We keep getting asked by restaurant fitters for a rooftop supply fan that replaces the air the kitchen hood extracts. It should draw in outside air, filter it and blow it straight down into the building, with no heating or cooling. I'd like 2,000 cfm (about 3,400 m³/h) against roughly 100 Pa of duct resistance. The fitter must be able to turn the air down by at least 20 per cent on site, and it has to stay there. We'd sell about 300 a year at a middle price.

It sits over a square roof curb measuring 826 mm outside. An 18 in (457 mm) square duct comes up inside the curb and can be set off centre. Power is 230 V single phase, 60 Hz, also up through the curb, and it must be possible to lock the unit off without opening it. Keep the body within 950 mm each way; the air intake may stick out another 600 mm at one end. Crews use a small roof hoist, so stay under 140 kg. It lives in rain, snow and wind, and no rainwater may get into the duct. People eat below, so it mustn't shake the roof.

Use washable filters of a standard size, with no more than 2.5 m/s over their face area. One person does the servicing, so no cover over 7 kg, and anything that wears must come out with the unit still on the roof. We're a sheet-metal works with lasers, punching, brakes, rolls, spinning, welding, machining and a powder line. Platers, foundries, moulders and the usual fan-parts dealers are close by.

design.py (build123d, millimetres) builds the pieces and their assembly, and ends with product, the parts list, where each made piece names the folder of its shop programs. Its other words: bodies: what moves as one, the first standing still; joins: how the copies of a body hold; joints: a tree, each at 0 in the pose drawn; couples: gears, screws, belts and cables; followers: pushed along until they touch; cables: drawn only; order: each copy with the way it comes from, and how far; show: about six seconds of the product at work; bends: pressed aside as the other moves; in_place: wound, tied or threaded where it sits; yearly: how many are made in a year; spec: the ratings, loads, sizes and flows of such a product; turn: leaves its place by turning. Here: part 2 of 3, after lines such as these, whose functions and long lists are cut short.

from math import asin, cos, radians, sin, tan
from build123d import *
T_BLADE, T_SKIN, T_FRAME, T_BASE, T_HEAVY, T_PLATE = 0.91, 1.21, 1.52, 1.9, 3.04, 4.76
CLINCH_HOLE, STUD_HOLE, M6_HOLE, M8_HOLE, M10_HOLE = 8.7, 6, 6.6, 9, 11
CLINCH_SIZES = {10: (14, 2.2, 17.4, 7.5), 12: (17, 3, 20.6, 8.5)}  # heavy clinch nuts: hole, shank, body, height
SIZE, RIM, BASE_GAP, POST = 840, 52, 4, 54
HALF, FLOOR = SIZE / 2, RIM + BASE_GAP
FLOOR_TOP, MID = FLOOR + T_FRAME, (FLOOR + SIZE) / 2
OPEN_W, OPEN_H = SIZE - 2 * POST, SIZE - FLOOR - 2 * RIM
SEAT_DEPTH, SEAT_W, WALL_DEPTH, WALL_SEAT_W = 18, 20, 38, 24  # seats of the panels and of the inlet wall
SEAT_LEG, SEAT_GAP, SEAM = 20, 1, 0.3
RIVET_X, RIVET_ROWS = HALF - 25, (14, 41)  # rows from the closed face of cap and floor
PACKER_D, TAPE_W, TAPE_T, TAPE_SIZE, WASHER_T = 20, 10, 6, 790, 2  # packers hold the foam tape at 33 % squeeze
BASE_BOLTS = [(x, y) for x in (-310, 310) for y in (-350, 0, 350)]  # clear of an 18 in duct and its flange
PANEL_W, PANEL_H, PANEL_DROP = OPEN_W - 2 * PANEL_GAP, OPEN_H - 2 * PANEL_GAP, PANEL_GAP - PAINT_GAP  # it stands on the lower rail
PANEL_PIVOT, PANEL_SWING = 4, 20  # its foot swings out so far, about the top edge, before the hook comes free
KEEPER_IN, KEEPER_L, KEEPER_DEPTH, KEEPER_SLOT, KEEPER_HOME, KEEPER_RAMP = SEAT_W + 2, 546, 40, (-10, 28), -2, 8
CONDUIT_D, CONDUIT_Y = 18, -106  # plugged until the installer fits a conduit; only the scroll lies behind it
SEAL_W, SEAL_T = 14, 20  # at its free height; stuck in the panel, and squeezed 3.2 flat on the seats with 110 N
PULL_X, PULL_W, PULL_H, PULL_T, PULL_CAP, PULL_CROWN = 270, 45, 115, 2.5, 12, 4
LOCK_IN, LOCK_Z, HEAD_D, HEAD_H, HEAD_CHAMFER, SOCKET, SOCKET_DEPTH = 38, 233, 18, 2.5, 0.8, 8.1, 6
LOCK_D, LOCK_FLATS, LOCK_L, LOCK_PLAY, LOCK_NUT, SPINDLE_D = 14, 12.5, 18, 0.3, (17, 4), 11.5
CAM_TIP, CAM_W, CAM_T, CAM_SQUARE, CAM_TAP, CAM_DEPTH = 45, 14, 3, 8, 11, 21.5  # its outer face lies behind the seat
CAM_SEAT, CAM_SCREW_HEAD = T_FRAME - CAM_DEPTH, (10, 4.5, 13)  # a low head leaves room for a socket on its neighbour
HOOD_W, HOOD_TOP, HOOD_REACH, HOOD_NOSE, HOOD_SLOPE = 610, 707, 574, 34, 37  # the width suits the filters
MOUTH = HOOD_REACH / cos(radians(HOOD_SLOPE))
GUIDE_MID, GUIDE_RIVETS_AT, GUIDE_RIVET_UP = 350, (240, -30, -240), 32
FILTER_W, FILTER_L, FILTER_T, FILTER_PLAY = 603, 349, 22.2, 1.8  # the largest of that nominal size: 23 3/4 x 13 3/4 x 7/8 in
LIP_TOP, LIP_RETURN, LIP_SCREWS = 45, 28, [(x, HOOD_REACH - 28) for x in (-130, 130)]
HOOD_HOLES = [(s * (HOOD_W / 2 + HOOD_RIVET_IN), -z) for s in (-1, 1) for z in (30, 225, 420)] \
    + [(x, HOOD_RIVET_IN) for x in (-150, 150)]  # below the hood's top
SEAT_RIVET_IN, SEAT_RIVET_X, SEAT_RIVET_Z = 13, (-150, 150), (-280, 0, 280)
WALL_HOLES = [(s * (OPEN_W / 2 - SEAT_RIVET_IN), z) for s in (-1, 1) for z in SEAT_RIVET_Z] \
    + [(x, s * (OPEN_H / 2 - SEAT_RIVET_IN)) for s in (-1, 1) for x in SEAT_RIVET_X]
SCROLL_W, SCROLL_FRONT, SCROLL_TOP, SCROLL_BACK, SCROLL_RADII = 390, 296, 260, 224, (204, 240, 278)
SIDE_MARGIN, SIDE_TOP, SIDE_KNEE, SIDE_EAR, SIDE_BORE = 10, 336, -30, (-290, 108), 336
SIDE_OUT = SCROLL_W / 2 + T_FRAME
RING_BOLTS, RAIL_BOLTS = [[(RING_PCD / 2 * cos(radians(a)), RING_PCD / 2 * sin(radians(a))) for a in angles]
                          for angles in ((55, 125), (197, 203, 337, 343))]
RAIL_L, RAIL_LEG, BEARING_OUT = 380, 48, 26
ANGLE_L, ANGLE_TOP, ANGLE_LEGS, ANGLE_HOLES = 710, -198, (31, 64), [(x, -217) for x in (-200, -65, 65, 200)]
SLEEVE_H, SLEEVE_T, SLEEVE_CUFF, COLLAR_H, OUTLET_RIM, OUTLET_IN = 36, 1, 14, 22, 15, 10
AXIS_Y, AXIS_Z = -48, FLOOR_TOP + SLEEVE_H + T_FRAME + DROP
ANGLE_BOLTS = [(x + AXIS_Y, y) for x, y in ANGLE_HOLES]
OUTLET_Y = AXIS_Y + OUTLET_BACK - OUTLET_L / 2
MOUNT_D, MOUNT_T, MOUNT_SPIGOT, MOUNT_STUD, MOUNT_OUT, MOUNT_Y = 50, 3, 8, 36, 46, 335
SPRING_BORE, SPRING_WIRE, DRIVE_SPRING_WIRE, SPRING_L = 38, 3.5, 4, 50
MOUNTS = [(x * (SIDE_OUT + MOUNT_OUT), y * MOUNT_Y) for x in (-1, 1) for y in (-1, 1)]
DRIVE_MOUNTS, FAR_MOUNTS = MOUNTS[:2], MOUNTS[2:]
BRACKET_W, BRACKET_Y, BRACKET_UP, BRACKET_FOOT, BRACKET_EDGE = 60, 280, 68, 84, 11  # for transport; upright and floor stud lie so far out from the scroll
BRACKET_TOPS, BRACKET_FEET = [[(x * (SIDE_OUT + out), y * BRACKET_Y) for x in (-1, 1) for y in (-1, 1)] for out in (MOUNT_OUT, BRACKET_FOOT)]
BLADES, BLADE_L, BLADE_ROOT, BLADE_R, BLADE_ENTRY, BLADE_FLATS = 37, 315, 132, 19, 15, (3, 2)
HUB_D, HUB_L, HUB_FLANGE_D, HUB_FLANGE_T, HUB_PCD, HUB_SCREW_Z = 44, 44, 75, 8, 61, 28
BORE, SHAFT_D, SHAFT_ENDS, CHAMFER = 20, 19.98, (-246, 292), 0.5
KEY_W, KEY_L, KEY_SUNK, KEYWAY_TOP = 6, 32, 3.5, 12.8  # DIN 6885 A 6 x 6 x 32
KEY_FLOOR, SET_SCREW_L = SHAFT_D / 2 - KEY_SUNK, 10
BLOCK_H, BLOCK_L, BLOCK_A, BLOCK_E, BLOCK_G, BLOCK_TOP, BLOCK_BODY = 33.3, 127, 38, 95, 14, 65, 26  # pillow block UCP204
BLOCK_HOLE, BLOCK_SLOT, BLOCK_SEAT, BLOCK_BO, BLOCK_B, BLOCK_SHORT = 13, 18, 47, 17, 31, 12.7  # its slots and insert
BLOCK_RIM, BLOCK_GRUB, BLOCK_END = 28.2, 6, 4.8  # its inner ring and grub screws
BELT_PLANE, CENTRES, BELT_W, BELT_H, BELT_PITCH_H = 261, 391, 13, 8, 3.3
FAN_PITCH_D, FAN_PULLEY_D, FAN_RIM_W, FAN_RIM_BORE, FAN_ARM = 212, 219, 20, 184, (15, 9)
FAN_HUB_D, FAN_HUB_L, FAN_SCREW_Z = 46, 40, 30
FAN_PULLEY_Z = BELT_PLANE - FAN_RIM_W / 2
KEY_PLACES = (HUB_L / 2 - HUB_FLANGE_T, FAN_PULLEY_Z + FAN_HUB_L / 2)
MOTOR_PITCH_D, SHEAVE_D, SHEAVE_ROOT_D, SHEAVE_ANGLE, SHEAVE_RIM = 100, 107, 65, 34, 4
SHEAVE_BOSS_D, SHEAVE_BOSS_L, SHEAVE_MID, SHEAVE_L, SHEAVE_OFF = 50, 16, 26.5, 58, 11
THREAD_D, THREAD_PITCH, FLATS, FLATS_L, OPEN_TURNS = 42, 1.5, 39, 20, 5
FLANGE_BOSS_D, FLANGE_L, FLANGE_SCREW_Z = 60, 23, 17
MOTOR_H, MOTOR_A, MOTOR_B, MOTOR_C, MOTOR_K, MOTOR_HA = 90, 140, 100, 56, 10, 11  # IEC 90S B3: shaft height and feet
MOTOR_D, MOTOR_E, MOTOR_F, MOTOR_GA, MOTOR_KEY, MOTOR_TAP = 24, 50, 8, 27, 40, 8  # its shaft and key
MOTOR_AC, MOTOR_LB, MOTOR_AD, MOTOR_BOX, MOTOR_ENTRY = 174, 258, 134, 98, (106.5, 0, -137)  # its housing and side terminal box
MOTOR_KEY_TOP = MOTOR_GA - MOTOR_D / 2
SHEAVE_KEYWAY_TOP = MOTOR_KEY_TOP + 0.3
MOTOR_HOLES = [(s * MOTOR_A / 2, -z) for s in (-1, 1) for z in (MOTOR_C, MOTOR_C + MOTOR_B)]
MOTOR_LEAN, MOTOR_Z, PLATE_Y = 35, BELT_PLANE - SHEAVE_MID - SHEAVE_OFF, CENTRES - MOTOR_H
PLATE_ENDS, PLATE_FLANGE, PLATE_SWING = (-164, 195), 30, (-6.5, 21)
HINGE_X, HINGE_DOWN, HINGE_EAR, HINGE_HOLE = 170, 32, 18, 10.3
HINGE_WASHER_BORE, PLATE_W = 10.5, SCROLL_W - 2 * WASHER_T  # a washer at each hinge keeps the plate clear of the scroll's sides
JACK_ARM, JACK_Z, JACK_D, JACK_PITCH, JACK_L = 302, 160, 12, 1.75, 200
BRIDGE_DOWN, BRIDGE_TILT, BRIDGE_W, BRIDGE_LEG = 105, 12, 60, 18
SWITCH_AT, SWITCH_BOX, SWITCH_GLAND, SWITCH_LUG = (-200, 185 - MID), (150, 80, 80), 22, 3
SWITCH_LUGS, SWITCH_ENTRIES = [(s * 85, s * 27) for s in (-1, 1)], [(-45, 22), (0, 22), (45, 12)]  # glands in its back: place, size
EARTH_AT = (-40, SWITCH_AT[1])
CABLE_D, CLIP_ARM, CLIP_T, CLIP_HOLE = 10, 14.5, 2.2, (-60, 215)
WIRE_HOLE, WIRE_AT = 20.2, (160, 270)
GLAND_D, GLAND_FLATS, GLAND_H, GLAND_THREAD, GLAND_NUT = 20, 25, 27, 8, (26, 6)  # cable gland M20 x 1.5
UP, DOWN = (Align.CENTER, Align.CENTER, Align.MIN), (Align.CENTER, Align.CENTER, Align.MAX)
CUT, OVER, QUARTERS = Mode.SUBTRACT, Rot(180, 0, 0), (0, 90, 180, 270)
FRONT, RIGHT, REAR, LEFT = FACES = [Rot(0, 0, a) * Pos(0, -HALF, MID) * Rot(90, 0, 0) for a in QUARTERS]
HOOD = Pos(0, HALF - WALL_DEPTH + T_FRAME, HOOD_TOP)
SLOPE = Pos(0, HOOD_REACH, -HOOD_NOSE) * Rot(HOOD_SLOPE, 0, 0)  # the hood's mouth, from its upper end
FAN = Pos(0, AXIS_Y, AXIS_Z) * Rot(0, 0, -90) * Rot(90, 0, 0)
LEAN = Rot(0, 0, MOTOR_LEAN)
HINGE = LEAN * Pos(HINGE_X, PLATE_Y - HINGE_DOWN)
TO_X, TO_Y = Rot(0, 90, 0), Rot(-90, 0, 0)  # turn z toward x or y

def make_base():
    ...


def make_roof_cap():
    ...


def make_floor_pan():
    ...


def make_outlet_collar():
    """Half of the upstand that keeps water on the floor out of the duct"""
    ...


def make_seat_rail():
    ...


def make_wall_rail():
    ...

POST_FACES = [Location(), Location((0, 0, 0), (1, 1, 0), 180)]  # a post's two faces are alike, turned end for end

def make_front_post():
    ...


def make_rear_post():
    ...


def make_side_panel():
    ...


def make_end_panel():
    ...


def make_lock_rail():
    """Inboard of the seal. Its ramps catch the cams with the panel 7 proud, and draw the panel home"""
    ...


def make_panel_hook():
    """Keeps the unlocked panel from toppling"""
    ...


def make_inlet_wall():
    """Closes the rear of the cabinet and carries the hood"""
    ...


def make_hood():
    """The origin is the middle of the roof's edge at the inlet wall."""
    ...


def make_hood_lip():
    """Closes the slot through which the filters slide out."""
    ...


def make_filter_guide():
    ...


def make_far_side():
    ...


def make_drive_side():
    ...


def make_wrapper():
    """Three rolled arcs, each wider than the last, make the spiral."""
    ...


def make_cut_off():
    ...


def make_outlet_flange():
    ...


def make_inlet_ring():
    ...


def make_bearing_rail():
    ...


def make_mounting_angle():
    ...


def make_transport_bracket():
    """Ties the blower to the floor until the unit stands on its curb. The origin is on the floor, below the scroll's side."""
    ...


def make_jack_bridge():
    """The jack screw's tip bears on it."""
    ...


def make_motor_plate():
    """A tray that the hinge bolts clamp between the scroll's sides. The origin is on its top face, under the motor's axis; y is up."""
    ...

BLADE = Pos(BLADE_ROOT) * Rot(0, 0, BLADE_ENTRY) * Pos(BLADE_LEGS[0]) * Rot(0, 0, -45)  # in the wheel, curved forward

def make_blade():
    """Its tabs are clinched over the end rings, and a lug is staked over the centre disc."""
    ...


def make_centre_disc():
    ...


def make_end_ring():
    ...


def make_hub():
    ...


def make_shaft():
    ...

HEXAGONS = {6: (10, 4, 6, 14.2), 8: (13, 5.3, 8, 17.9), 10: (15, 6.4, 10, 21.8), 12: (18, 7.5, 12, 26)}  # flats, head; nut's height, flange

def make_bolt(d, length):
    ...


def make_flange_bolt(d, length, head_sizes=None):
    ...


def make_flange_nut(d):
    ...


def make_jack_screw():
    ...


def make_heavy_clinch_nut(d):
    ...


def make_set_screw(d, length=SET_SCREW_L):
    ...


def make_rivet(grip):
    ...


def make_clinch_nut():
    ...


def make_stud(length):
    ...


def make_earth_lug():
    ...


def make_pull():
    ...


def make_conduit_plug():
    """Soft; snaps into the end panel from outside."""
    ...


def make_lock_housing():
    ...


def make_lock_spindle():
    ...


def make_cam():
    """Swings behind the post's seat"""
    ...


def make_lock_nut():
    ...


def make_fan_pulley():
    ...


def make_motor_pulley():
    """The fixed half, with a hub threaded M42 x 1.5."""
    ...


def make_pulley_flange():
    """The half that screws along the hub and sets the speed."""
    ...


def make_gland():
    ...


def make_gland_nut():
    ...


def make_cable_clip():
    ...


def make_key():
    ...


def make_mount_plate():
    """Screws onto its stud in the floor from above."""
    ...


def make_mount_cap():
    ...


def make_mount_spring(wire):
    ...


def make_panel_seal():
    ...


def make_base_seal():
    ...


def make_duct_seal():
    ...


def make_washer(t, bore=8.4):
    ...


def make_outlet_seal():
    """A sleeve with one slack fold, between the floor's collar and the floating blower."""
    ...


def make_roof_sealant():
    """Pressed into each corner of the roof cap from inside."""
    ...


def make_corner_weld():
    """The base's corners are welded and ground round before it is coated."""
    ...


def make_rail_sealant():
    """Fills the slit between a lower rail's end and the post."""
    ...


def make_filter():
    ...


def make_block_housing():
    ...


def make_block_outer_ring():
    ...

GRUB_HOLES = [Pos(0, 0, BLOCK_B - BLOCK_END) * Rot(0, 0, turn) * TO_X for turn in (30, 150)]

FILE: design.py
def make_block_inner_ring():
    with BuildPart() as ring:
        Cylinder(BLOCK_RIM / 2, BLOCK_B, align=UP)
        chamfer(ring.edges().filter_by(GeomType.CIRCLE), 0.6)
        Hole(BORE / 2)
        with Locations(*GRUB_HOLES):
            Cylinder(BLOCK_GRUB / 2, BLOCK_RIM, align=UP, mode=CUT)
    return ring.part

def make_belt():
    r1, r2, rise = FAN_PITCH_D / 2, MOTOR_PITCH_D / 2, asin((FAN_PITCH_D - MOTOR_PITCH_D) / 2 / CENTRES)
    a, b = (r1 * cos(rise), r1 * sin(rise)), (r2 * cos(rise), CENTRES + r2 * sin(rise))
    low, inner = BELT_W / 2 - BELT_H * tan(radians(20)), BELT_PITCH_H - BELT_H
    with BuildPart() as belt:
        with BuildLine() as path:
            Line(a, b)
            ThreePointArc(b, (0, CENTRES + r2), (-b[0], b[1]))
            Line((-b[0], b[1]), (-a[0], a[1]))
            ThreePointArc((-a[0], a[1]), (0, -r1), a)
        with BuildSketch(Plane(origin=a, x_dir=(cos(rise), sin(rise), 0), z_dir=(-sin(rise), cos(rise), 0))):
            Polygon((BELT_PITCH_H, -BELT_W / 2), (BELT_PITCH_H, BELT_W / 2), (inner, low), (inner, -low), align=None)
        sweep(path=path.wire())
    return belt.part


def make_motor_housing():
    """The origin is the shaft's shoulder; the feet are toward -y. The capacitor is not drawn"""
    front, back = -0.14 * MOTOR_AC, -MOTOR_LB + 0.4 * MOTOR_AC  # the finned part
    with BuildPart() as housing:
        with Locations((0, 0, front)):
            Cylinder(MOTOR_AC * 0.44, front - back, align=(Align.CENTER, Align.CENTER, Align.MAX))
            Cylinder(MOTOR_AC * 0.48, MOTOR_AC * 0.12, align=(Align.CENTER, Align.CENTER, Align.MAX))  # front shield
            Cylinder(MOTOR_AC * 0.46, MOTOR_AC * 0.09, align=(Align.CENTER, Align.CENTER, Align.MIN))
            Cylinder(MOTOR_AC * 0.2, -front - 1, align=(Align.CENTER, Align.CENTER, Align.MIN))  # bearing seat
        long = MOTOR_B + 3 * MOTOR_K
        with Locations((0, -MOTOR_H, -MOTOR_C - MOTOR_B / 2)):
            with Locations((MOTOR_A / 2 + 1.4 * MOTOR_K, 0, 0)):
                Box(MOTOR_A / 2 + 1.4 * MOTOR_K - 0.26 * MOTOR_AC, MOTOR_HA, long, align=(Align.MAX, Align.MIN, Align.CENTER))  # feet
            with Locations((-MOTOR_A / 2 - 1.4 * MOTOR_K, 0, 0)):
                Box(MOTOR_A / 2 + 1.4 * MOTOR_K - 0.26 * MOTOR_AC, MOTOR_HA, long, align=(Align.MIN, Align.MIN, Align.CENTER))
            with Locations((0.3 * MOTOR_AC, 0, 0), (-0.3 * MOTOR_AC, 0, 0)):
                Box(0.08 * MOTOR_AC, MOTOR_H - 0.25 * MOTOR_AC, long, align=(Align.CENTER, Align.MIN, Align.CENTER))
        with Locations(*[Location((x, -MOTOR_H, z), (90, 0, 0)) for x in (-MOTOR_A / 2, MOTOR_A / 2) for z in (-MOTOR_C, -MOTOR_C - MOTOR_B)]):
            Cylinder(MOTOR_K / 2, 3 * MOTOR_HA, mode=Mode.SUBTRACT)
        with Locations(Pos(0, 0, front - MOTOR_BOX * 0.62) * TO_X):  # the terminal box faces the end panel
            with Locations((0, 0, MOTOR_AD - 1)):
                Box(MOTOR_BOX, MOTOR_BOX, MOTOR_AD - MOTOR_AC * 0.4, align=DOWN)
            with Locations((0, 0, MOTOR_AD)):
                Box(MOTOR_BOX + 4, MOTOR_BOX + 4, 8, align=DOWN)  # its lid
                with GridLocations(MOTOR_BOX - 10, MOTOR_BOX - 10, 2, 2):
                    Box(6, 6, 2, mode=Mode.SUBTRACT)  # screws, sunk
        with Locations(MOTOR_ENTRY):
            Cylinder(MOTOR_AD * 0.08, 6, align=UP)  # cable entry
        Cylinder(MOTOR_D / 2 + 0.1, 3 * MOTOR_LB, mode=Mode.SUBTRACT)
        with Locations((0, 0, (front + back) / 2)):
            Cylinder(0.22 * MOTOR_AC + 0.5, (front - back) / 2 + 6, mode=Mode.SUBTRACT)  # the rotor's room
        with BuildSketch(Plane.XY.offset(front)):
            with PolarLocations(MOTOR_AC * 0.45, 36):
                Rectangle(MOTOR_AC * 0.1, MOTOR_AC * 0.018)
        extrude(amount=back - front)  # cooling fins
    return housing.part


def make_motor_cowl():
    with BuildPart() as cowl:
        with Locations((0, 0, -MOTOR_LB)):
            Cylinder(MOTOR_AC / 2, MOTOR_AC * 0.4, align=(Align.CENTER, Align.CENTER, Align.MIN))
        fillet(cowl.edges().group_by(Axis.Z)[0], MOTOR_AC * 0.05)
        with Locations((0, 0, 3 - MOTOR_LB)):
            Cylinder(MOTOR_AC * 0.47, MOTOR_AC, align=(Align.CENTER, Align.CENTER, Align.MIN), mode=Mode.SUBTRACT)
        with BuildSketch(Plane.XY.offset(-MOTOR_LB)):
            for k in (0.36, 0.3, 0.24, 0.18, 0.12):
                Circle(MOTOR_AC * (k + 0.018))
                Circle(MOTOR_AC * (k - 0.018), mode=Mode.SUBTRACT)
            with PolarLocations(0, 3):
                Rectangle(MOTOR_AC, MOTOR_AC * 0.04, mode=Mode.SUBTRACT)  # spokes
        extrude(amount=4, mode=Mode.SUBTRACT)  # air grille
    return cowl.part


def make_motor_shaft():
    with BuildPart() as shaft:
        with Locations((0, 0, MOTOR_E)):
            Cylinder(MOTOR_D / 2, MOTOR_E + MOTOR_LB - 0.1 * MOTOR_AC, align=(Align.CENTER, Align.CENTER, Align.MAX))
        chamfer(shaft.edges().group_by(Axis.Z)[-1], MOTOR_D * 0.05)
        with Locations((0, MOTOR_GA - MOTOR_D / 2, MOTOR_E / 2)):
            Box(MOTOR_F, MOTOR_D / 2, MOTOR_KEY, align=(Align.CENTER, Align.MAX, Align.CENTER))  # key
        with Locations((0, 0, MOTOR_E)):
            Cylinder(MOTOR_TAP / 2, 4 * MOTOR_TAP, mode=Mode.SUBTRACT)
        with Locations((0, 0, 0.13 * MOTOR_AC - MOTOR_LB / 2)):
            Cylinder(0.22 * MOTOR_AC, MOTOR_LB / 2 - 0.27 * MOTOR_AC)  # rotor
        with Locations((0, 0, -MOTOR_LB + 0.2 * MOTOR_AC)):
            Cylinder(MOTOR_AC * 0.1, MOTOR_AC * 0.16)  # fan
            with PolarLocations(MOTOR_AC * 0.22, 7):
                Box(MOTOR_AC * 0.28, 3, MOTOR_AC * 0.16)
    return shaft.part


def make_disconnect():
    w, h, deep = SWITCH_BOX
    with BuildPart() as box:
        with BuildSketch():
            RectangleRounded(w, h, 6)
        extrude(amount=deep)
        with BuildSketch():
            with Locations(*SWITCH_LUGS):
                RectangleRounded(26, 18, 4)
                Circle(M6_HOLE / 2, mode=CUT)
        extrude(amount=SWITCH_LUG)
        for x, d in SWITCH_ENTRIES:  # cable glands, inside the gasket on its back
            with Locations((x, 0)):
                Cylinder(d / 2, SWITCH_GLAND, align=DOWN)
        with Locations((0, 0, deep)):
            Hole(4.05, 15)
    return box.part


def make_disconnect_knob():
    with BuildPart() as knob:
        Cylinder(16, 6, align=UP)
        Box(9, 40, 20, align=UP)
        Cylinder(4, 14, align=DOWN)
    return knob.part


# ---------------------------------------------------------------- places; a fastener comes from its own +z
def at(place, points, z=0, turn=Location()):
    return [place * Pos(x, y, z) * turn for x, y in points]


WORLD = Location()
TAPE = Pos(0, 0, RIM + (BASE_GAP - TAPE_T) / 2)  # at its free height, midway between base and floor pan
POSTS = [Rot(0, 0, a) * Pos(-HALF, -HALF, MID) for a in QUARTERS]
PANEL_FACES = [LEFT, RIGHT, FRONT]
PANELS = [face * Pos(0, -PANEL_DROP) for face in PANEL_FACES]
PANEL_HINGES = [panel * Pos(0, PANEL_H / 2, -PANEL_PIVOT) * TO_X * OVER for panel in PANELS]
LOCKS = [face * Rot(0, 0, a) * Pos(LOCK_IN - HALF, s * LOCK_Z, -T_FRAME) for face in PANEL_FACES for a in (0, 180) for s in (-1, 1)]
RAILS = [face * Rot(0, 0, a) * Pos(0, -OPEN_H / 2) for face in (*PANEL_FACES, REAR) for a in (0, 180)]  # lower, upper
WALL = REAR * Pos(0, 0, -WALL_DEPTH)
CORNERS = [Rot(0, 0, a) * Pos(HALF, HALF) for a in QUARTERS]
GUIDES = [HOOD * SLOPE * Pos(0, -GUIDE_MID, GUIDE_RIVET_UP) * Rot(0, 0, a) * Pos(T_SKIN - HOOD_W / 2) for a in (0, 180)]
FILTER_END = MOUTH - (T_SKIN + FILTER_T) * tan(radians(HOOD_SLOPE))  # the lower filter rests against the wall
SIDES = [FAN * turn * Pos(0, 0, SIDE_OUT) for turn in (WORLD, Rot(0, 180, 0))]  # outer faces: drive side, far side
BEARINGS = [side * Pos(0, -BLOCK_H, T_SKIN + BEARING_OUT) * TO_Y for side in SIDES]
OUTER_RINGS = [bearing * Pos(0, 0, BLOCK_H) * Rot(90, 0, 0) for bearing in BEARINGS]
INNER_RINGS = [ring * Pos(0, 0, -BLOCK_SHORT) for ring in OUTER_RINGS]
MOTOR = FAN * LEAN * Pos(0, CENTRES, MOTOR_Z)
SHEAVE = MOTOR * Pos(0, 0, SHEAVE_OFF) * Rot(0, 0, 90)
PLATE = FAN * LEAN * Pos(0, PLATE_Y)

BRIDGE = FAN * HINGE * Rot(0, 0, -BRIDGE_TILT) * Pos(-JACK_ARM, -BRIDGE_DOWN)


def jack_reach(swing):
    """How far the jack screw's round tip stands below the motor plate's top."""
    off = radians(swing - BRIDGE_TILT)
    return HINGE_DOWN + JACK_D / 2 + (BRIDGE_DOWN - JACK_D / 2 + JACK_ARM * sin(off)) / cos(off)


JACK = PLATE * Pos(HINGE_X - JACK_ARM, 0, JACK_Z) * TO_Y
SWITCH, CLIP = WALL * Pos(*SWITCH_AT, T_FRAME), SIDES[1] * Pos(-CLIP_HOLE[0], CLIP_HOLE[1]) * Rot(0, 0, 180)
EARTH = WALL * Pos(*EARTH_AT) * Rot(0, 180, 0)  # on the wall's inner face, well above the floor
EARTH_LUG = EARTH * Pos(0, 0, HEXAGONS[6][2])

ANGLE_HEIGHT, MOUNT_TOP = AXIS_Z + ANGLE_TOP, FLOOR_TOP + 2 * MOUNT_T + SPRING_L
ANGLE_PLACES = [ANGLE_BOLTS, [(-x, y) for x, y in ANGLE_BOLTS]]

FLOOR_RIVETS, CAP_RIVETS = [[face * Pos(x * RIVET_X, s * (SIZE - MID - z)) for face in FACES for x in (-1, 1) for z in RIVET_ROWS] for s in (-1, 1)]
WALL_RIVETS = at(WALL, WALL_HOLES, T_FRAME)
RIVETS = FLOOR_RIVETS + CAP_RIVETS + WALL_RIVETS
HOOD_RIVETS = at(WALL * Pos(0, HOOD_TOP - MID), HOOD_HOLES, T_FRAME + T_SKIN)
GUIDE_RIVETS = [guide * Pos(-T_SKIN, s * y) * Rot(0, -90, 0) for guide, s in zip(GUIDES, (1, -1)) for y in GUIDE_RIVETS_AT]
SKIN_RIVETS = HOOD_RIVETS + GUIDE_RIVETS

SIDE_CLINCHES = [at(side, RING_BOLTS + RAIL_BOLTS + holes, -T_FRAME, OVER) for side, holes in zip(SIDES, ANGLE_PLACES)]
SIDE_CLINCHES[1].append(CLIP * Pos(0, 0, -T_FRAME) * OVER)
HOOD_CLINCHES, WALL_CLINCHES = at(HOOD, LIP_SCREWS, -T_SKIN, OVER), at(SWITCH, SWITCH_LUGS, -T_FRAME, OVER)
CLINCHES = SIDE_CLINCHES[0] + SIDE_CLINCHES[1] + HOOD_CLINCHES + WALL_CLINCHES

RING_SCREWS = [at(side, RING_BOLTS, T_SKIN) for side in SIDES]
RAIL_SCREWS = [at(side, RAIL_BOLTS, T_SKIN + T_HEAVY) for side in SIDES]
ANGLE_SCREWS = at(SIDES[0], ANGLE_PLACES[0], T_HEAVY) + at(SIDES[1], ANGLE_PLACES[1], T_HEAVY)
HUB_SCREWS = [FAN * Rot(0, 0, 45 + a) * Pos(HUB_PCD / 2, 0, T_FRAME) for a in QUARTERS]
SWITCH_SCREWS, CLIP_SCREWS = at(SWITCH, SWITCH_LUGS, SWITCH_LUG), [CLIP * Pos(0, 0, CLIP_T)]
HOOD_SCREWS = at(HOOD, LIP_SCREWS, T_SKIN)
M6_BOLTS = sum(RING_SCREWS + RAIL_SCREWS, []) + ANGLE_SCREWS + HUB_SCREWS + SWITCH_SCREWS + CLIP_SCREWS + HOOD_SCREWS
EARTH_NUTS = [EARTH, EARTH_LUG * Pos(0, 0, 0.8)]
BRACKETS = [Rot(0, 0, a) * Pos(SIDE_OUT, s * BRACKET_Y, FLOOR_TOP) for a in (180, 0) for s in (-1, 1)]  # drawn on, as delivered
BRACKET_NUTS = at(WORLD, BRACKET_TOPS, ANGLE_HEIGHT + T_HEAVY) + at(WORLD, BRACKET_FEET, FLOOR_TOP + T_HEAVY)
M6_NUTS = EARTH_NUTS + BRACKET_NUTS

FLOOR_BOLTS, FLOOR_NUTS = at(WORLD, BASE_BOLTS, FLOOR_TOP + WASHER_T), at(WORLD, BASE_BOLTS, RIM - T_BASE, OVER)
LOW_NUTS, HIGH_NUTS = at(WORLD, MOUNTS, ANGLE_HEIGHT - T_HEAVY, OVER), at(WORLD, MOUNTS, ANGLE_HEIGHT)
HINGES = [FAN * HINGE * turn for turn in (WORLD, OVER)]
HINGE_BOLTS = [hinge * Pos(0, 0, SIDE_OUT) for hinge in HINGES]
HINGE_WASHERS = [hinge * Pos(0, 0, PLATE_W / 2) for hinge in HINGES]
HINGE_NUTS = [washer * Pos(0, 0, -T_PLATE) * OVER for washer in HINGE_WASHERS]
FEET = [MOTOR * Pos(x, -MOTOR_H, z) * TO_Y for x, z in MOTOR_HOLES]
FOOT_BOLTS, FOOT_NUTS = [foot * Pos(0, 0, -T_PLATE) * OVER for foot in FEET], [foot * Pos(0, 0, MOTOR_HA) for foot in FEET]
M8_NUTS = FLOOR_NUTS + FOOT_NUTS + LOW_NUTS + HIGH_NUTS
BEARING_FEET = [bearing * Pos(s * BLOCK_E / 2) for bearing in BEARINGS for s in (-1, 1)]
M10_NUTS = [foot * Pos(0, 0, -T_HEAVY) * OVER for foot in BEARING_FEET]
KEYS = [FAN * Pos(KEY_FLOOR, 0, z) * TO_X for z in KEY_PLACES]
SET_SCREWS = [FAN * Pos(KEY_FLOOR + KEY_W + SET_SCREW_L, 0, z) * TO_X for z in (HUB_SCREW_Z - HUB_FLANGE_T, FAN_PULLEY_Z + FAN_SCREW_Z)] \
    + [SHEAVE * Pos(MOTOR_KEY_TOP + SET_SCREW_L, 0, SHEAVE_BOSS_L / 2) * TO_X]
GRUB_SCREWS = [ring * hole * Pos(0, 0, SHAFT_D / 2 + BLOCK_GRUB) for ring in INNER_RINGS for hole in GRUB_HOLES]
FLANGE_SCREW = SHEAVE * Pos(0, FLATS / 2 + SET_SCREW_L, SHEAVE_MID + FLANGE_SCREW_Z) * TO_Y

if __name__ == "__main__":
    def copies(piece, places):
        return [place * piece for place in places]

    assembly = Compound(children=[
        Pos(0, 0, RIM) * make_base(),  # Base-1
        *copies(make_corner_weld(), [corner * Pos(0, 0, RIM) for corner in CORNERS]),  # Corner weld
        TAPE * make_base_seal(),  # Base seal-1
        TAPE * Pos(0, OUTLET_Y) * make_duct_seal(),  # Duct seal-1
        *copies(make_washer(BASE_GAP), at(WORLD, BASE_BOLTS, RIM)),  # Packer
        Pos(0, 0, FLOOR) * make_floor_pan(),  # Floor pan-1
        *copies(make_outlet_collar(), [Pos(0, OUTLET_Y, FLOOR_TOP + COLLAR_H / 2) * Rot(0, 0, a) for a in (0, 180)]),  # Outlet collar
        Pos(0, 0, SIZE) * make_roof_cap(),  # Roof cap-1
        *copies(make_roof_sealant(), [corner * Pos(0, 0, SIZE) for corner in CORNERS]),  # Roof sealant
        *copies(make_rail_sealant(), [rail * Pos(s * (OPEN_W - SEAT_GAP) / 2) for rail in RAILS[:6:2] for s in (-1, 1)]),  # Rail sealant
        *copies(make_seat_rail(), RAILS[:6]),  # Seat rail
        *copies(make_wall_rail(), RAILS[6:]),  # Wall rail
        *copies(make_front_post(), POSTS[:2]),  # Front post
        *copies(make_rear_post(), [POSTS[2] * POST_FACES[1], POSTS[3]]),  # Rear post
        *copies(make_side_panel(), PANELS[:2]),  # Side panel
        PANELS[2] * make_end_panel(),  # End panel-1
        *copies(make_pull(), [face * Pos(s * PULL_X) for face in PANEL_FACES for s in (-1, 1)]),  # Pull
        PANELS[2] * Pos(0, CONDUIT_Y) * make_conduit_plug(),  # Conduit plug-1
        *copies(make_lock_rail(), [face * Rot(0, 0, a) * Pos(OPEN_W / 2 - KEEPER_IN) for face in PANEL_FACES for a in (0, 180)]),  # Lock rail
        *copies(make_panel_hook(), [face * Rot(0, 0, 90) * Pos(OPEN_H / 2 - KEEPER_IN) for face in PANEL_FACES]),  # Panel hook
        *copies(make_panel_seal(), [panel * Pos(0, 0, -T_SKIN - SEAL_T) for panel in PANELS]),  # Panel seal
        *copies(make_lock_housing(), LOCKS),  # Lock housing
        *copies(make_lock_spindle(), LOCKS),  # Lock spindle
        *copies(make_cam(), [lock * Pos(0, 0, CAM_SEAT) for lock in LOCKS]),  # Cam
        *copies(make_flange_bolt(6, 10, CAM_SCREW_HEAD), [lock * Pos(0, 0, CAM_SEAT - CAM_T) * OVER for lock in LOCKS]),  # Cam screw
        *copies(make_lock_nut(), [lock * Pos(0, 0, -T_FRAME) * OVER for lock in LOCKS]),  # Lock nut
        WALL * make_inlet_wall(),  # Inlet wall-1
        HOOD * make_hood(),  # Hood-1
        HOOD * make_hood_lip(),  # Hood lip-1
        *copies(make_filter_guide(), GUIDES),  # Filter guide
        *copies(make_filter(), [HOOD * SLOPE * Pos(0, k * FILTER_L - FILTER_END, T_SKIN) for k in (0.5, 1.5)]),  # Filter
        FAN * Pos(0, 0, SCROLL_W / 2) * make_drive_side(),  # Drive side-1
        FAN * Pos(0, 0, -SIDE_OUT) * make_far_side(),  # Far side-1
        FAN * make_wrapper(),  # Wrapper-1
        FAN * make_cut_off(),  # Cut-off-1
        Pos(0, OUTLET_Y, FLOOR_TOP + SLEEVE_H) * make_outlet_flange(),  # Outlet flange-1
        *copies(make_inlet_ring(), SIDES),  # Inlet ring
        *copies(make_bearing_rail(), [side * Pos(0, 0, T_SKIN) for side in SIDES]),  # Bearing rail
        *copies(make_mounting_angle(), [SIDES[0] * Pos(AXIS_Y), SIDES[1] * Pos(-AXIS_Y)]),  # Mounting angle
        BRIDGE * make_jack_bridge(),  # Jack bridge-1
        PLATE * make_motor_plate(),  # Motor plate-1
        *copies(make_blade(), [FAN * Rot(0, 0, k * 360 / BLADES) * BLADE for k in range(BLADES)]),  # Blade
        FAN * Pos(0, 0, T_FRAME) * make_centre_disc(),  # Centre disc-1
        *copies(make_end_ring(), [FAN * Pos(0, 0, z) for z in (BLADE_L / 2 + T_SKIN, -BLADE_L / 2)]),  # End ring
        FAN * Pos(0, 0, -HUB_FLANGE_T) * make_hub(),  # Hub-1
        FAN * make_shaft(),  # Shaft-1
        *copies(make_key(), KEYS),  # Key
        *copies(make_block_housing(), BEARINGS),  # Pillow block
        *copies(make_block_outer_ring(), OUTER_RINGS),  # Outer ring
        *copies(make_block_inner_ring(), INNER_RINGS),  # Inner ring
        FAN * Pos(0, 0, FAN_PULLEY_Z) * make_fan_pulley(),  # Fan pulley-1
        SHEAVE * make_motor_pulley(),  # Motor pulley-1
        SHEAVE * Pos(0, 0, SHEAVE_MID) * make_pulley_flange(),  # Pulley flange-1
        FAN * LEAN * Pos(0, 0, BELT_PLANE) * make_belt(),  # V-belt-1
        MOTOR * make_motor_housing(),  # Motor-1
        MOTOR * make_motor_cowl(),  # Motor cowl-1
        MOTOR * make_motor_shaft(),  # Motor shaft-1
        *copies(make_stud(12), at(WORLD, MOUNTS + BRACKET_FEET, FLOOR)),  # Floor stud
        *copies(make_stud(20), at(WORLD, BRACKET_TOPS, ANGLE_HEIGHT - T_HEAVY)),  # Angle stud
        *copies(make_transport_bracket(), BRACKETS),  # Transport bracket
        *copies(make_mount_plate(), at(WORLD, FAR_MOUNTS, FLOOR_TOP)),  # Isolator plate
        *copies(make_mount_spring(SPRING_WIRE), at(WORLD, FAR_MOUNTS, FLOOR_TOP + MOUNT_T)),  # Isolator spring
        *copies(make_mount_cap(), at(WORLD, FAR_MOUNTS, MOUNT_TOP, OVER)),  # Isolator cap
        *copies(make_mount_plate(), at(WORLD, DRIVE_MOUNTS, FLOOR_TOP)),  # Drive isolator plate
        *copies(make_mount_spring(DRIVE_SPRING_WIRE), at(WORLD, DRIVE_MOUNTS, FLOOR_TOP + MOUNT_T)),  # Drive isolator spring
        *copies(make_mount_cap(), at(WORLD, DRIVE_MOUNTS, MOUNT_TOP, OVER)),  # Drive isolator cap
        Pos(0, OUTLET_Y, FLOOR_TOP) * make_outlet_seal(),  # Outlet seal-1
        SWITCH * make_disconnect(),  # Disconnect-1
        SWITCH * Pos(0, 0, SWITCH_BOX[2] + 0.1) * make_disconnect_knob(),  # Disconnect knob-1
        CLIP * make_cable_clip(),  # Cable clip-1
        Pos(*WIRE_AT, FLOOR_TOP) * make_gland(),  # Cable gland-1
        Pos(*WIRE_AT, FLOOR) * OVER * make_gland_nut(),  # Gland nut-1
        EARTH * Pos(0, 0, -T_FRAME) * make_stud(20),  # Earth stud-1
        EARTH_LUG * make_earth_lug(),  # Earth lug-1
        *copies(make_rivet(2 * T_FRAME), RIVETS),  # Frame rivet
        *copies(make_rivet(T_FRAME + T_SKIN), SKIN_RIVETS),  # Skin rivet
        *copies(make_clinch_nut(), CLINCHES),  # Clinch nut
        *copies(make_flange_bolt(6, 12), M6_BOLTS),  # Bolt M6
        *copies(make_bolt(8, 20), FLOOR_BOLTS),  # Bolt M8
        *copies(make_washer(WASHER_T), at(WORLD, BASE_BOLTS, FLOOR_TOP)),  # Sealing washer
        *copies(make_bolt(8, 25), FOOT_BOLTS),  # Motor bolt
        *copies(make_flange_bolt(10, 20), HINGE_BOLTS),  # Hinge bolt
        *copies(make_washer(WASHER_T, HINGE_WASHER_BORE), HINGE_WASHERS),  # Hinge washer

        *copies(make_flange_bolt(10, 30), [foot * Pos(0, 0, BLOCK_G) for foot in BEARING_FEET]),  # Bearing bolt
        JACK * Pos(0, 0, JACK_L - jack_reach(0)) * make_jack_screw(),  # Jack screw-1
        JACK * make_flange_nut(JACK_D),  # Jack nut-1
        JACK * Pos(0, 0, -T_PLATE) * OVER * make_heavy_clinch_nut(JACK_D),  # Plate nut-1
        *copies(make_flange_nut(6), M6_NUTS),  # Nut M6
        *copies(make_flange_nut(8), M8_NUTS),  # Nut M8
        *copies(make_flange_nut(10), M10_NUTS),  # Nut M10
        *copies(make_heavy_clinch_nut(10), HINGE_NUTS),  # Hinge nut
        *copies(make_set_screw(8), SET_SCREWS),  # Set screw
        *copies(make_set_screw(BLOCK_GRUB, BLOCK_GRUB), GRUB_SCREWS),  # Grub screw
        FLANGE_SCREW * make_set_screw(6),  # Flange screw-1
    ])


# ---------------------------------------------------------------- product
def named(name, first, last):
    return [f"{name}-{k}" for k in range(first, last + 1)]


def point(place, *offset):
    return [round(v, 3) for v in (place * Pos(*offset or (0, 0, 0))).position]


def way(place):
    return [round(v, 5) for v in Plane(place).z_dir]


def put(place, travel, *names):
    return {"put": list(names), "from": way(place), "travel": travel}


def fit(name, every, some, travel=30):
    """Steps for some of a fastener's copies: those from one side go in together."""
    sides = {}
    for place in some:
        sides.setdefault(tuple(way(place)), []).append(f"{name}-{every.index(place) + 1}")
    return [{"put": names, "from": list(side), "travel": travel} for side, names in sides.items()]


def group(name, first, *steps):
    return {"group": name, "steps": [{"put": first}, *steps]}


def joint(name, kind, on, place, **more):
    return {"name": name, "type": kind, "on": on, "moves": name, "at": point(place), "axis": way(place), **more}

def thread(male, d, pitch, start, end):
    return {"threads": [{"male": male, "d": d, "pitch": pitch, "from": [0, 0, start], "to": [0, 0, end]}]}


def tapped(d, pitch, place, start, end):
    return {"male": False, "d": d, "pitch": pitch, "from": point(place, 0, 0, start), "to": point(place, 0, 0, end)}


def made(material, finish, *names, **more):
    return {n: {"folder": n.lower().replace(" ", "_").replace("-", "_"), "material": material, "finish": finish, **more} for n in names}


def bought(name, material, finish, grams, **more):
    return {"bought": name, "material": material, "finish": finish, "grams": grams, **more}


def post_group(name, locks):
    return group(name, [name], *[put(LOCKS[k - 1], 30, f"Lock housing-{k}", f"Lock spindle-{k}") for k in locks],
                 *[put(LOCKS[k - 1] * OVER, travel, f"{part}-{k}") for part, travel in (("Lock nut", 22), ("Cam", 5), ("Cam screw", 11)) for k in locks])


def bearing_steps(k):
    side, feet = SIDES[k - 1], BEARING_FEET[2 * k - 2:2 * k]
    return [put(side, 90, f"Inlet ring-{k}"), *fit("Bolt M6", M6_BOLTS, RING_SCREWS[k - 1]),
            put(side, 60, f"Bearing rail-{k}"), *fit("Bolt M6", M6_BOLTS, RAIL_SCREWS[k - 1]),
            put(side, 60, f"Pillow block-{k}", f"Outer ring-{k}", f"Inner ring-{k}", *named("Grub screw", 2 * k - 1, 2 * k)),
            *fit("Bearing bolt", BEARING_FEET, feet, 40), *fit("Nut M10", M10_NUTS, M10_NUTS[2 * k - 2:2 * k])]


GREY, ZINC, GALVANISED = "#85878a paint", "zinc steel", "galvanised steel DX51D"
MOTOR_NAME = "single-phase IEC foot motor 90S B3, 1.1 kW, service factor 1.15, 1725 rpm, 230 V 60 Hz, side terminal box, with capacitor and thermal protector"
BEARING_NAME = "pillow block ball bearing UCP204 with two M6 grub screws, shaft 20"
SHEAVE_NAME = "variable-pitch V-belt pulley, section A, one groove, pitch 75 to 100, bore 24 with keyway, balanced"
MOUNT_NAME = "open spring vibration isolator, 4.8 N/mm, free length 70, 12 kg at 25 mm deflection, M6 foot and M8 levelling stud"
DRIVE_MOUNT_NAME = "open spring vibration isolator, 7 N/mm, free length 70, 18 kg at 25 mm deflection, M6 foot and M8 levelling stud"
LOCK_NAME = "sealed quarter-turn latch M14 x 1, 8 mm hexagon socket, stops at 0 and 90 degrees, IP65"
SWITCH_NAME = "enclosed motor circuit breaker and lockable disconnect switch 230 V, 2-pole, overload cut-out 6.3 to 10 A, IP65, with rear cable glands"
RIVET_NAME = "steel blind rivet 4.8 x 8, dome, zinc steel, grip 2 to 4"
SEALANT_NAME = "grey polyurethane seam sealant"
BLADE_NAMES, PANEL_NAMES = named("Blade", 1, BLADES), ["Side panel-1", "Side panel-2", "End panel-1"]
PANEL_IRONS = [[*named("Lock rail", 2 * n + 1, 2 * n + 2), f"Panel hook-{n + 1}"] for n in range(3)]
PANEL_SNAPS = [named("Pull", 1, 2), named("Pull", 3, 4), [*named("Pull", 5, 6), "Conduit plug-1"]]
RAIL_NAMES = named("Seat rail", 1, 6) + named("Wall rail", 1, 2)
POST_LOCKS = {"Front post-1": (3, 4, 9, 10), "Front post-2": (5, 6, 11, 12), "Rear post-1": (7, 8), "Rear post-2": (1, 2)}
POST_NAMES, LOCK_NUMBERS = list(POST_LOCKS), range(1, len(LOCKS) + 1)
RIVETED = {  # the two sheets under each rivet's head and upset end
    "Frame rivet": [(pan, POST_NAMES[(face + end) % 4]) for pan in ("Floor pan-1", "Roof cap-1") for face in range(4) for end in (0, 1) for _ in RIVET_ROWS]
    + [("Inlet wall-1", post) for post in POST_NAMES[2:] for _ in SEAT_RIVET_Z] + [("Inlet wall-1", rail) for rail in RAIL_NAMES[6:] for _ in SEAT_RIVET_X],
    "Skin rivet": [("Hood-1", "Inlet wall-1")] * len(HOOD_RIVETS) + [("Hood-1", f"Filter guide-{k}") for k in (1, 2) for _ in GUIDE_RIVETS_AT]}
UNLOCKED = [{f"lock {k}": 90 for k in range(4 * n + 1, 4 * n + 5)} for n in range(3)]
JACK_TURNS = [round((jack_reach(swing) - jack_reach(0)) / JACK_PITCH * 360) for swing in PLATE_SWING]
SLACKENED = {"jack lock": JACK_TURNS[1] + 180, "hinge clamp 1": 180, "hinge clamp 2": 180}
PULLEY_OPEN = {"speed lock": 720, "speed": OPEN_TURNS * 360}
MOTOR_GLAND, SUPPLY_GLAND, EARTH_GLAND = [point(SWITCH, x, 0, -SWITCH_GLAND) for x, _ in SWITCH_ENTRIES]

product = {
    "name": "Rooftop make-up air supply fan",
    "yearly": 300,  # it stands on its base as delivered; on the roof, eight screws hold the base to the curb
    "pieces": {
        **made(GALVANISED, GREY, "Base", "Floor pan", "Outlet collar", "Roof cap", "Seat rail", "Wall rail", "Front post", "Rear post",
               "Side panel", "End panel", "Lock rail", "Panel hook", "Inlet wall", "Hood", "Hood lip"),
        **made(GALVANISED, ZINC, "Drive side", "Far side", "Wrapper", "Cut-off", "Outlet flange", "Jack bridge",  # welds are touched up with zinc paint
               "Centre disc", "End ring", "Filter guide", "Inlet ring", "Bearing rail", "Mounting angle"),
        **made(GALVANISED, ZINC, "Blade", set=True),  # the wheel is balanced after clinching
        **made("mild steel S235", ZINC, "Motor plate"),
        **made(GALVANISED, "red paint", "Transport bracket"),  # red, so that it isn't left on
        **made("steel C45", ZINC, "Shaft"),
        **made("free-cutting steel 11SMnPb30", ZINC, "Hub"),
        "Fan pulley": bought("spoked V-belt pulley, section A, one groove, pitch 212, bore 20 with keyway, balanced", "cast iron", "black paint", 1900,
                             threads=[tapped(8, 1.25, Pos(0, 0, FAN_SCREW_Z) * TO_X, KEYWAY_TOP, FAN_HUB_D / 2)]),
        "Motor pulley": bought(SHEAVE_NAME, "cast iron", "black paint", 850, threads=[
            *thread(True, THREAD_D, THREAD_PITCH, SHEAVE_MID, SHEAVE_L)["threads"],
            tapped(8, 1.25, Pos(0, 0, SHEAVE_BOSS_L / 2) * TO_X, SHEAVE_KEYWAY_TOP, SHEAVE_BOSS_D / 2)]),
        "Pulley flange": bought(SHEAVE_NAME, "cast iron", "black paint", 570, threads=[
            tapped(THREAD_D, THREAD_PITCH, WORLD, 0, FLANGE_L), tapped(6, 1, Pos(0, 0, FLANGE_SCREW_Z) * TO_Y, THREAD_D / 2, FLANGE_BOSS_D / 2)]),
        "Pull": bought("snap-in flush pull 45 x 115 with gasket, chrome-plated ABS, for 1.2 mm sheet", "ABS", "chrome", 24),
        "Conduit plug": bought("soft snap-in sealing plug for an 18 mm hole in 1.2 mm sheet", "rubber EPDM", "black rubber", 3),
        "Lock housing": bought(LOCK_NAME, "stainless steel 304", "stainless steel", 11, **thread(True, LOCK_D, 1, 0, -LOCK_L)),
        "Lock spindle": bought(LOCK_NAME, "stainless steel 304", "stainless steel", 12, **thread(False, 6, 1, CAM_SEAT + 0.5 - CAM_T, CAM_SEAT + CAM_TAP)),
        "Cam": bought("flat cam 45 for a quarter-turn latch, 8 mm square hole, zinc plated", "mild steel", ZINC, 15),
        "Cam screw": bought("low hex flange locking screw M6 x 10, as supplied with the latch", "steel, class 8.8", ZINC, 4, **thread(True, 6, 1, 0, -10)),
        "Lock nut": bought("thin hexagon nut M14 x 1, as supplied with the latch", "stainless steel 304", "stainless steel", 3, **thread(False, LOCK_D, 1, 0, LOCK_NUT[1])),
        "Motor": bought(MOTOR_NAME, "aluminium", "#2d5f9a paint", 8500),
        "Motor cowl": bought(MOTOR_NAME, "mild steel", "black paint", 375),
        "Motor shaft": bought(MOTOR_NAME, "steel C45", "steel", 3625),
        "Pillow block": bought(BEARING_NAME, "cast iron", "green paint", 500),
        "Outer ring": bought(BEARING_NAME, "bearing steel 100Cr6 with rubber seals", "bright steel", 88),
        "Inner ring": bought(BEARING_NAME, "bearing steel 100Cr6", "bright steel", 70,
                             threads=[tapped(BLOCK_GRUB, 1, hole, BORE / 2, BLOCK_RIM / 2) for hole in GRUB_HOLES]),
        "Grub screw": bought(BEARING_NAME, "steel", "blackened steel", 1, **thread(True, BLOCK_GRUB, 1, 0, -BLOCK_GRUB)),
        "V-belt": bought("V-belt A, 13 x 8, inside length 1250", "rubber", "black rubber", 135, flexible=True),
        "Isolator plate": bought(MOUNT_NAME, ZINC, ZINC, 60, **thread(False, 6, 1, 0.5, MOUNT_T + MOUNT_SPIGOT)),
        "Isolator spring": bought(MOUNT_NAME, "spring steel", "blue paint", 60),
        "Isolator cap": bought(MOUNT_NAME, ZINC, ZINC, 75, **thread(True, 8, 1.25, 0, -MOUNT_STUD)),
        "Drive isolator plate": bought(DRIVE_MOUNT_NAME, ZINC, ZINC, 60, **thread(False, 6, 1, 0.5, MOUNT_T + MOUNT_SPIGOT)),
        "Drive isolator spring": bought(DRIVE_MOUNT_NAME, "spring steel", "red paint", 90),
        "Drive isolator cap": bought(DRIVE_MOUNT_NAME, ZINC, ZINC, 75, **thread(True, 8, 1.25, 0, -MOUNT_STUD)),
        "Filter": bought("washable aluminium mesh air filter 14 x 24 x 1 in nominal, 349 x 603 x 22.2", "aluminium", "aluminium", 700),
        "Panel seal": bought("self-adhesive hollow EPDM sponge door seal 14 x 20, 40 N a metre at 3 mm squeeze", "rubber EPDM", "black rubber", 180),
        "Base seal": bought("self-adhesive soft EPDM foam tape 10 x 6, 3.2 m", "foam", "black rubber", 22),
        "Duct seal": bought("self-adhesive soft EPDM foam tape 10 x 6, 1.5 m", "foam", "black rubber", 10),
        "Packer": bought("steel spacer washer 8.4 x 20 x 4, zinc plated", "mild steel", ZINC, 8),
        "Sealing washer": bought("EPDM-faced steel sealing washer 8.4 x 20 x 2", "mild steel", ZINC, 3),
        "Outlet seal": bought("flexible duct connector of neoprene-coated fabric, 373 x 323", "rubber CR", "black rubber", 90, flexible=True),
        "Corner weld": bought("mild steel welding wire ER70S-6", "mild steel", GREY, 2),
        "Roof sealant": bought(SEALANT_NAME, "rubber", "#85878a plastic", 0.5),
        "Rail sealant": bought(SEALANT_NAME, "rubber", "#85878a plastic", 0.2),
        "Disconnect": bought(SWITCH_NAME, "PC", "light grey plastic", 520),
        "Disconnect knob": bought(SWITCH_NAME, "PA6", "red plastic", 12),
        "Cable clip": bought("nylon loop clamp for 10 mm cable, M6", "PA6", "black plastic", 2),
        "Cable gland": bought("cable gland M20 x 1.5, cable 7 to 13 mm, nylon, IP68", "PA6", "light grey plastic", 13,
                              **thread(True, GLAND_D, 1.5, 0, -GLAND_THREAD)),
        "Gland nut": bought("nylon gland locknut M20 x 1.5", "PA6", "light grey plastic", 2, **thread(False, GLAND_D, 1.5, 0, GLAND_NUT[1])),
        "Earth lug": bought("earth ring lug M6 for 2.5 mm2 wire", "copper, tinned", "tin", 1.2),
        "Key": bought("parallel key DIN6885 A 6 x 6 x 32, steel C45", "steel C45", "bright steel", 8.7),
        "Frame rivet": bought(RIVET_NAME, "mild steel", ZINC, 1.5, set=True),
        "Skin rivet": bought(RIVET_NAME, "mild steel", ZINC, 1.5, set=True),
        "Bolt M6": bought("serrated hex flange locking bolt M6 x 12, class 8.8, zinc plated", "steel, class 8.8", ZINC, 6, **thread(True, 6, 1, 0, -12)),
        "Hinge bolt": bought("serrated hex flange locking bolt M10 x 20, class 8.8, zinc plated", "steel, class 8.8", ZINC, 27, **thread(True, 10, 1.5, 0, -20)),
        "Jack screw": bought("hex jack screw M12 x 200, full thread, rounded end, class 8.8, zinc plated", "steel, class 8.8", ZINC, 160,
                             **thread(True, JACK_D, JACK_PITCH, 0, JACK_D / 2 - JACK_L)),
        **{name: bought(f"self-clinching nut M{d}, zinc plated", "steel, class 8", ZINC, grams, **thread(False, d, pitch, -CLINCH_SIZES[d][1], CLINCH_SIZES[d][3]))
           for name, d, pitch, grams in (("Hinge nut", 10, 1.5, 11), ("Plate nut", JACK_D, JACK_PITCH, 17))},
        "Bearing bolt": bought("hex flange bolt M10 x 30, class 8.8, zinc plated, DIN 6921", "steel, class 8.8", ZINC, 33, **thread(True, 10, 1.5, -3, -30)),
        **{name: bought(f"serrated flange nut M{d}, class 8, zinc plated, DIN 6923", "steel, class 8", ZINC, grams, **thread(False, d, pitch, 0, d))
           for name, d, pitch, grams in (("Nut M6", 6, 1, 3.8), ("Nut M8", 8, 1.25, 7.9), ("Nut M10", 10, 1.5, 13),
                                         ("Jack nut", JACK_D, JACK_PITCH, 22))},  # its flange spans the plate nut's hole
        **{name: {"bought": size} for name, size in {
            "Bolt M8": "ISO4017 M8x20", "Motor bolt": "ISO4017 M8x25", "Hinge washer": "ISO7089 M10",
            "Set screw": "ISO4026 M8x10", "Flange screw": "ISO4026 M6x10",  # zinc plated, with a locking patch
            "Clinch nut": "CLINCH M6", "Earth stud": "STUD M6x20", "Angle stud": "STUD M6x20", "Floor stud": "STUD M6x12"}.items()},
    },
    "bodies": {
        "frame": ["Base-1"],
        "wheel": [*BLADE_NAMES, "Centre disc-1", "End ring-1", "End ring-2", "Hub-1", "Shaft-1", "Key-1", "Key-2", "Fan pulley-1",
                  "Set screw-1", "Set screw-2", "Inner ring-1", "Inner ring-2", *named("Grub screw", 1, 4),
                  *fit("Bolt M6", M6_BOLTS, HUB_SCREWS)[0]["put"]],
        "tension": ["Motor plate-1", "Plate nut-1", "Hinge nut-1", "Hinge nut-2", "Motor-1", "Motor cowl-1", *named("Motor bolt", 1, 4),
                    *named("Hinge washer", 1, 2), *fit("Nut M8", M8_NUTS, FOOT_NUTS)[0]["put"]],
        **{f"hinge clamp {k}": [f"Hinge bolt-{k}"] for k in (1, 2)},
        "motor": ["Motor shaft-1", "Motor pulley-1", "Set screw-3"],
        "speed": ["Pulley flange-1"],
        "speed lock": ["Flange screw-1"],
        "jack": ["Jack screw-1"],
        "jack lock": ["Jack nut-1"],
        "switch": ["Disconnect knob-1"],
        **{f"panel {n + 1}": [name, *PANEL_IRONS[n], f"Panel seal-{n + 1}", *PANEL_SNAPS[n]] for n, name in enumerate(PANEL_NAMES)},
        **{f"lock {k}": [f"Lock spindle-{k}", f"Cam-{k}", f"Cam screw-{k}"] for k in LOCK_NUMBERS},
    },
    "joins": [
        *[[blade, disc, "stake"] for blade in BLADE_NAMES for disc in ("Centre disc-1", "End ring-1", "End ring-2")],  # in one clinching fixture
        ["Cut-off-1", "Wrapper-1", "weld"],  # spot welds
        *[[rail, pan, "weld"] for rail, pan in zip(RAIL_NAMES, ["Floor pan-1", "Roof cap-1"] * 4)],  # spot welds
        *[[part, side, "weld"] for part in ("Wrapper-1", "Cut-off-1", "Outlet flange-1", "Jack bridge-1") for side in ("Drive side-1", "Far side-1")],  # stitch welds
        *[[iron, name, "weld"] for name, irons in zip(PANEL_NAMES, PANEL_IRONS) for iron in irons],  # spot welds, dressed before coating
        *[[collar, "Floor pan-1", "weld"] for collar in named("Outlet collar", 1, 2)],  # seal welds, and up its two seams
        *[[bead, "Base-1", "weld"] for bead in named("Corner weld", 1, 4)],
        # Clinched: the sheet flows into a groove and a knurl
        ["Earth stud-1", "Inlet wall-1", "press"], *[[stud, "Floor pan-1", "press"] for stud in named("Floor stud", 1, 8)],
        *[[f"Angle stud-{k}", f"Mounting angle-{(k + 1) // 2}", "press"] for k in range(1, 5)],
        *[[nut, "Motor plate-1", "press"] for nut in ("Plate nut-1", "Hinge nut-1", "Hinge nut-2")],
        *[[nut, sheet, "press"] for sheet, some in zip(("Drive side-1", "Far side-1", "Hood-1", "Inlet wall-1"), (*SIDE_CLINCHES, HOOD_CLINCHES, WALL_CLINCHES))
          for nut in fit("Clinch nut", CLINCHES, some)[0]["put"]],
        # Blind rivets, upset by their mandrels, bond the cabinet to earth; the laps of hood and inlet wall are bedded in sealant
        *[[f"{rivet}-{k + 1}", sheet, "stake"] for rivet, pairs in RIVETED.items() for k, pair in enumerate(pairs) for sheet in pair],
        *[[f"Pull-{k + 1}", PANEL_NAMES[k // 2], "snap"] for k in range(6)], ["Conduit plug-1", "End panel-1", "snap"],
        ["Filter-1", "Hood-1", "rests"], ["Filter-2", "Hood-1", "rests"],  # on its ledges; wall, guides and lip keep them in
        *[[f"Panel seal-{n + 1}", name, "glue"] for n, name in enumerate(PANEL_NAMES)],
        *[["Outlet seal-1", part, "glue"] for part in ("Outlet collar-1", "Outlet collar-2", "Outlet flange-1")],
        ["Base seal-1", "Base-1", "glue"], ["Duct seal-1", "Base-1", "glue"],
        *[[bead, "Roof cap-1", "glue"] for bead in named("Roof sealant", 1, 4)],
        *[[f"Rail sealant-{k + 1}", RAIL_NAMES[k // 2 * 2], "glue"] for k in range(6)],
    ],
    "joints": [
        joint("wheel", "hinge", "frame", FAN * OVER),
        joint("tension", "hinge", "frame", HINGES[1], range=list(PLATE_SWING), after=SLACKENED, holds_by=["Hinge bolt-1", "Drive side-1"]),
        *[joint(f"hinge clamp {k}", "screw", "tension", HINGE_BOLTS[k - 1], pitch=1.5, range=[0, 360]) for k in (1, 2)],
        joint("motor", "hinge", "tension", MOTOR * OVER),
        joint("jack", "screw", "tension", JACK * OVER, pitch=JACK_PITCH, range=JACK_TURNS, after={**SLACKENED, **PULLEY_OPEN},
              holds_by=["Jack nut-1", "Motor plate-1"]),
        joint("jack lock", "screw", "jack", JACK, pitch=JACK_PITCH, range=[0, SLACKENED["jack lock"]]),
        joint("speed", "screw", "motor", SHEAVE, pitch=THREAD_PITCH, range=[0, PULLEY_OPEN["speed"]], after={"speed lock": 720},
              holds_by=["Flange screw-1", "Motor pulley-1"]),  # set in half turns with the belt slack; further out, the flange unscrews
        joint("speed lock", "screw", "speed", FLANGE_SCREW, pitch=1, range=[0, 720]),
        joint("switch", "hinge", "frame", SWITCH * OVER, range=[0, 90], holds_by=["Disconnect knob-1", "Disconnect-1"]),  # by its own detent
        *[joint(f"lock {k}", "hinge", "frame", LOCKS[k - 1], range=[0, 90], holds_by=[f"Lock spindle-{k}", f"Lock housing-{k}"])  # by its own spring
          for k in LOCK_NUMBERS],
        *[{**joint(f"panel {n + 1}", "turn-slide", "frame", PANEL_HINGES[n], range={"turn": [0, PANEL_SWING], "slide": [0, 600]},
                   after={**UNLOCKED[n], f"panel {n + 1}.turn": PANEL_SWING}, holds_by="hand", comes_out=True),
           "axis": way(PANELS[n]), "about": way(PANEL_HINGES[n])} for n in range(3)],
    ],
    "couples": [{"follows": "wheel", "drive": "motor", "between": ["Fan pulley-1", "Motor pulley-1"], "belt": "V-belt-1"}],
    "bends": [["V-belt-1", "Pulley flange-1"]],
    "followers": [{"joint": "tension", "between": ["Jack screw-1", "Jack bridge-1"], "toward": -1}],

    "cables": [
        {"d": CABLE_D, "finish": "black rubber", "through": [  # the building's fused supply, cut off in the curb: live, neutral and earth
            ["frame", [*WIRE_AT, 15], [0, 0, 1]], ["frame", [*WIRE_AT, FLOOR_TOP + GLAND_H], [0, 0, 1]], ["frame", SUPPLY_GLAND, [0, 1, 0]]]},
        {"d": CABLE_D, "finish": "black rubber", "through": [  # motor cable, with slack to the blower and at the hinge: live, neutral and earth
            ["frame", MOTOR_GLAND, [0, -1, 0]], ["frame", point(SIDES[1], 260, 20, 50), [0, -0.5, 0.87]],
            ["frame", point(CLIP, -CLIP_ARM, 0, 7), [0, 0, 1]], ["frame", point(SIDES[1], 60, SIDE_TOP + 40, -20), [-0.7, 0, 0.7]],
            ["tension", point(MOTOR, *MOTOR_ENTRY), way(MOTOR)]]},
        {"d": 3, "finish": "green plastic", "through": [  # earth wire to the cabinet
            ["frame", point(EARTH_LUG, 21, 0, 2), way(EARTH_LUG * TO_X)], ["frame", EARTH_GLAND, [0, 1, 0]]]},
    ],
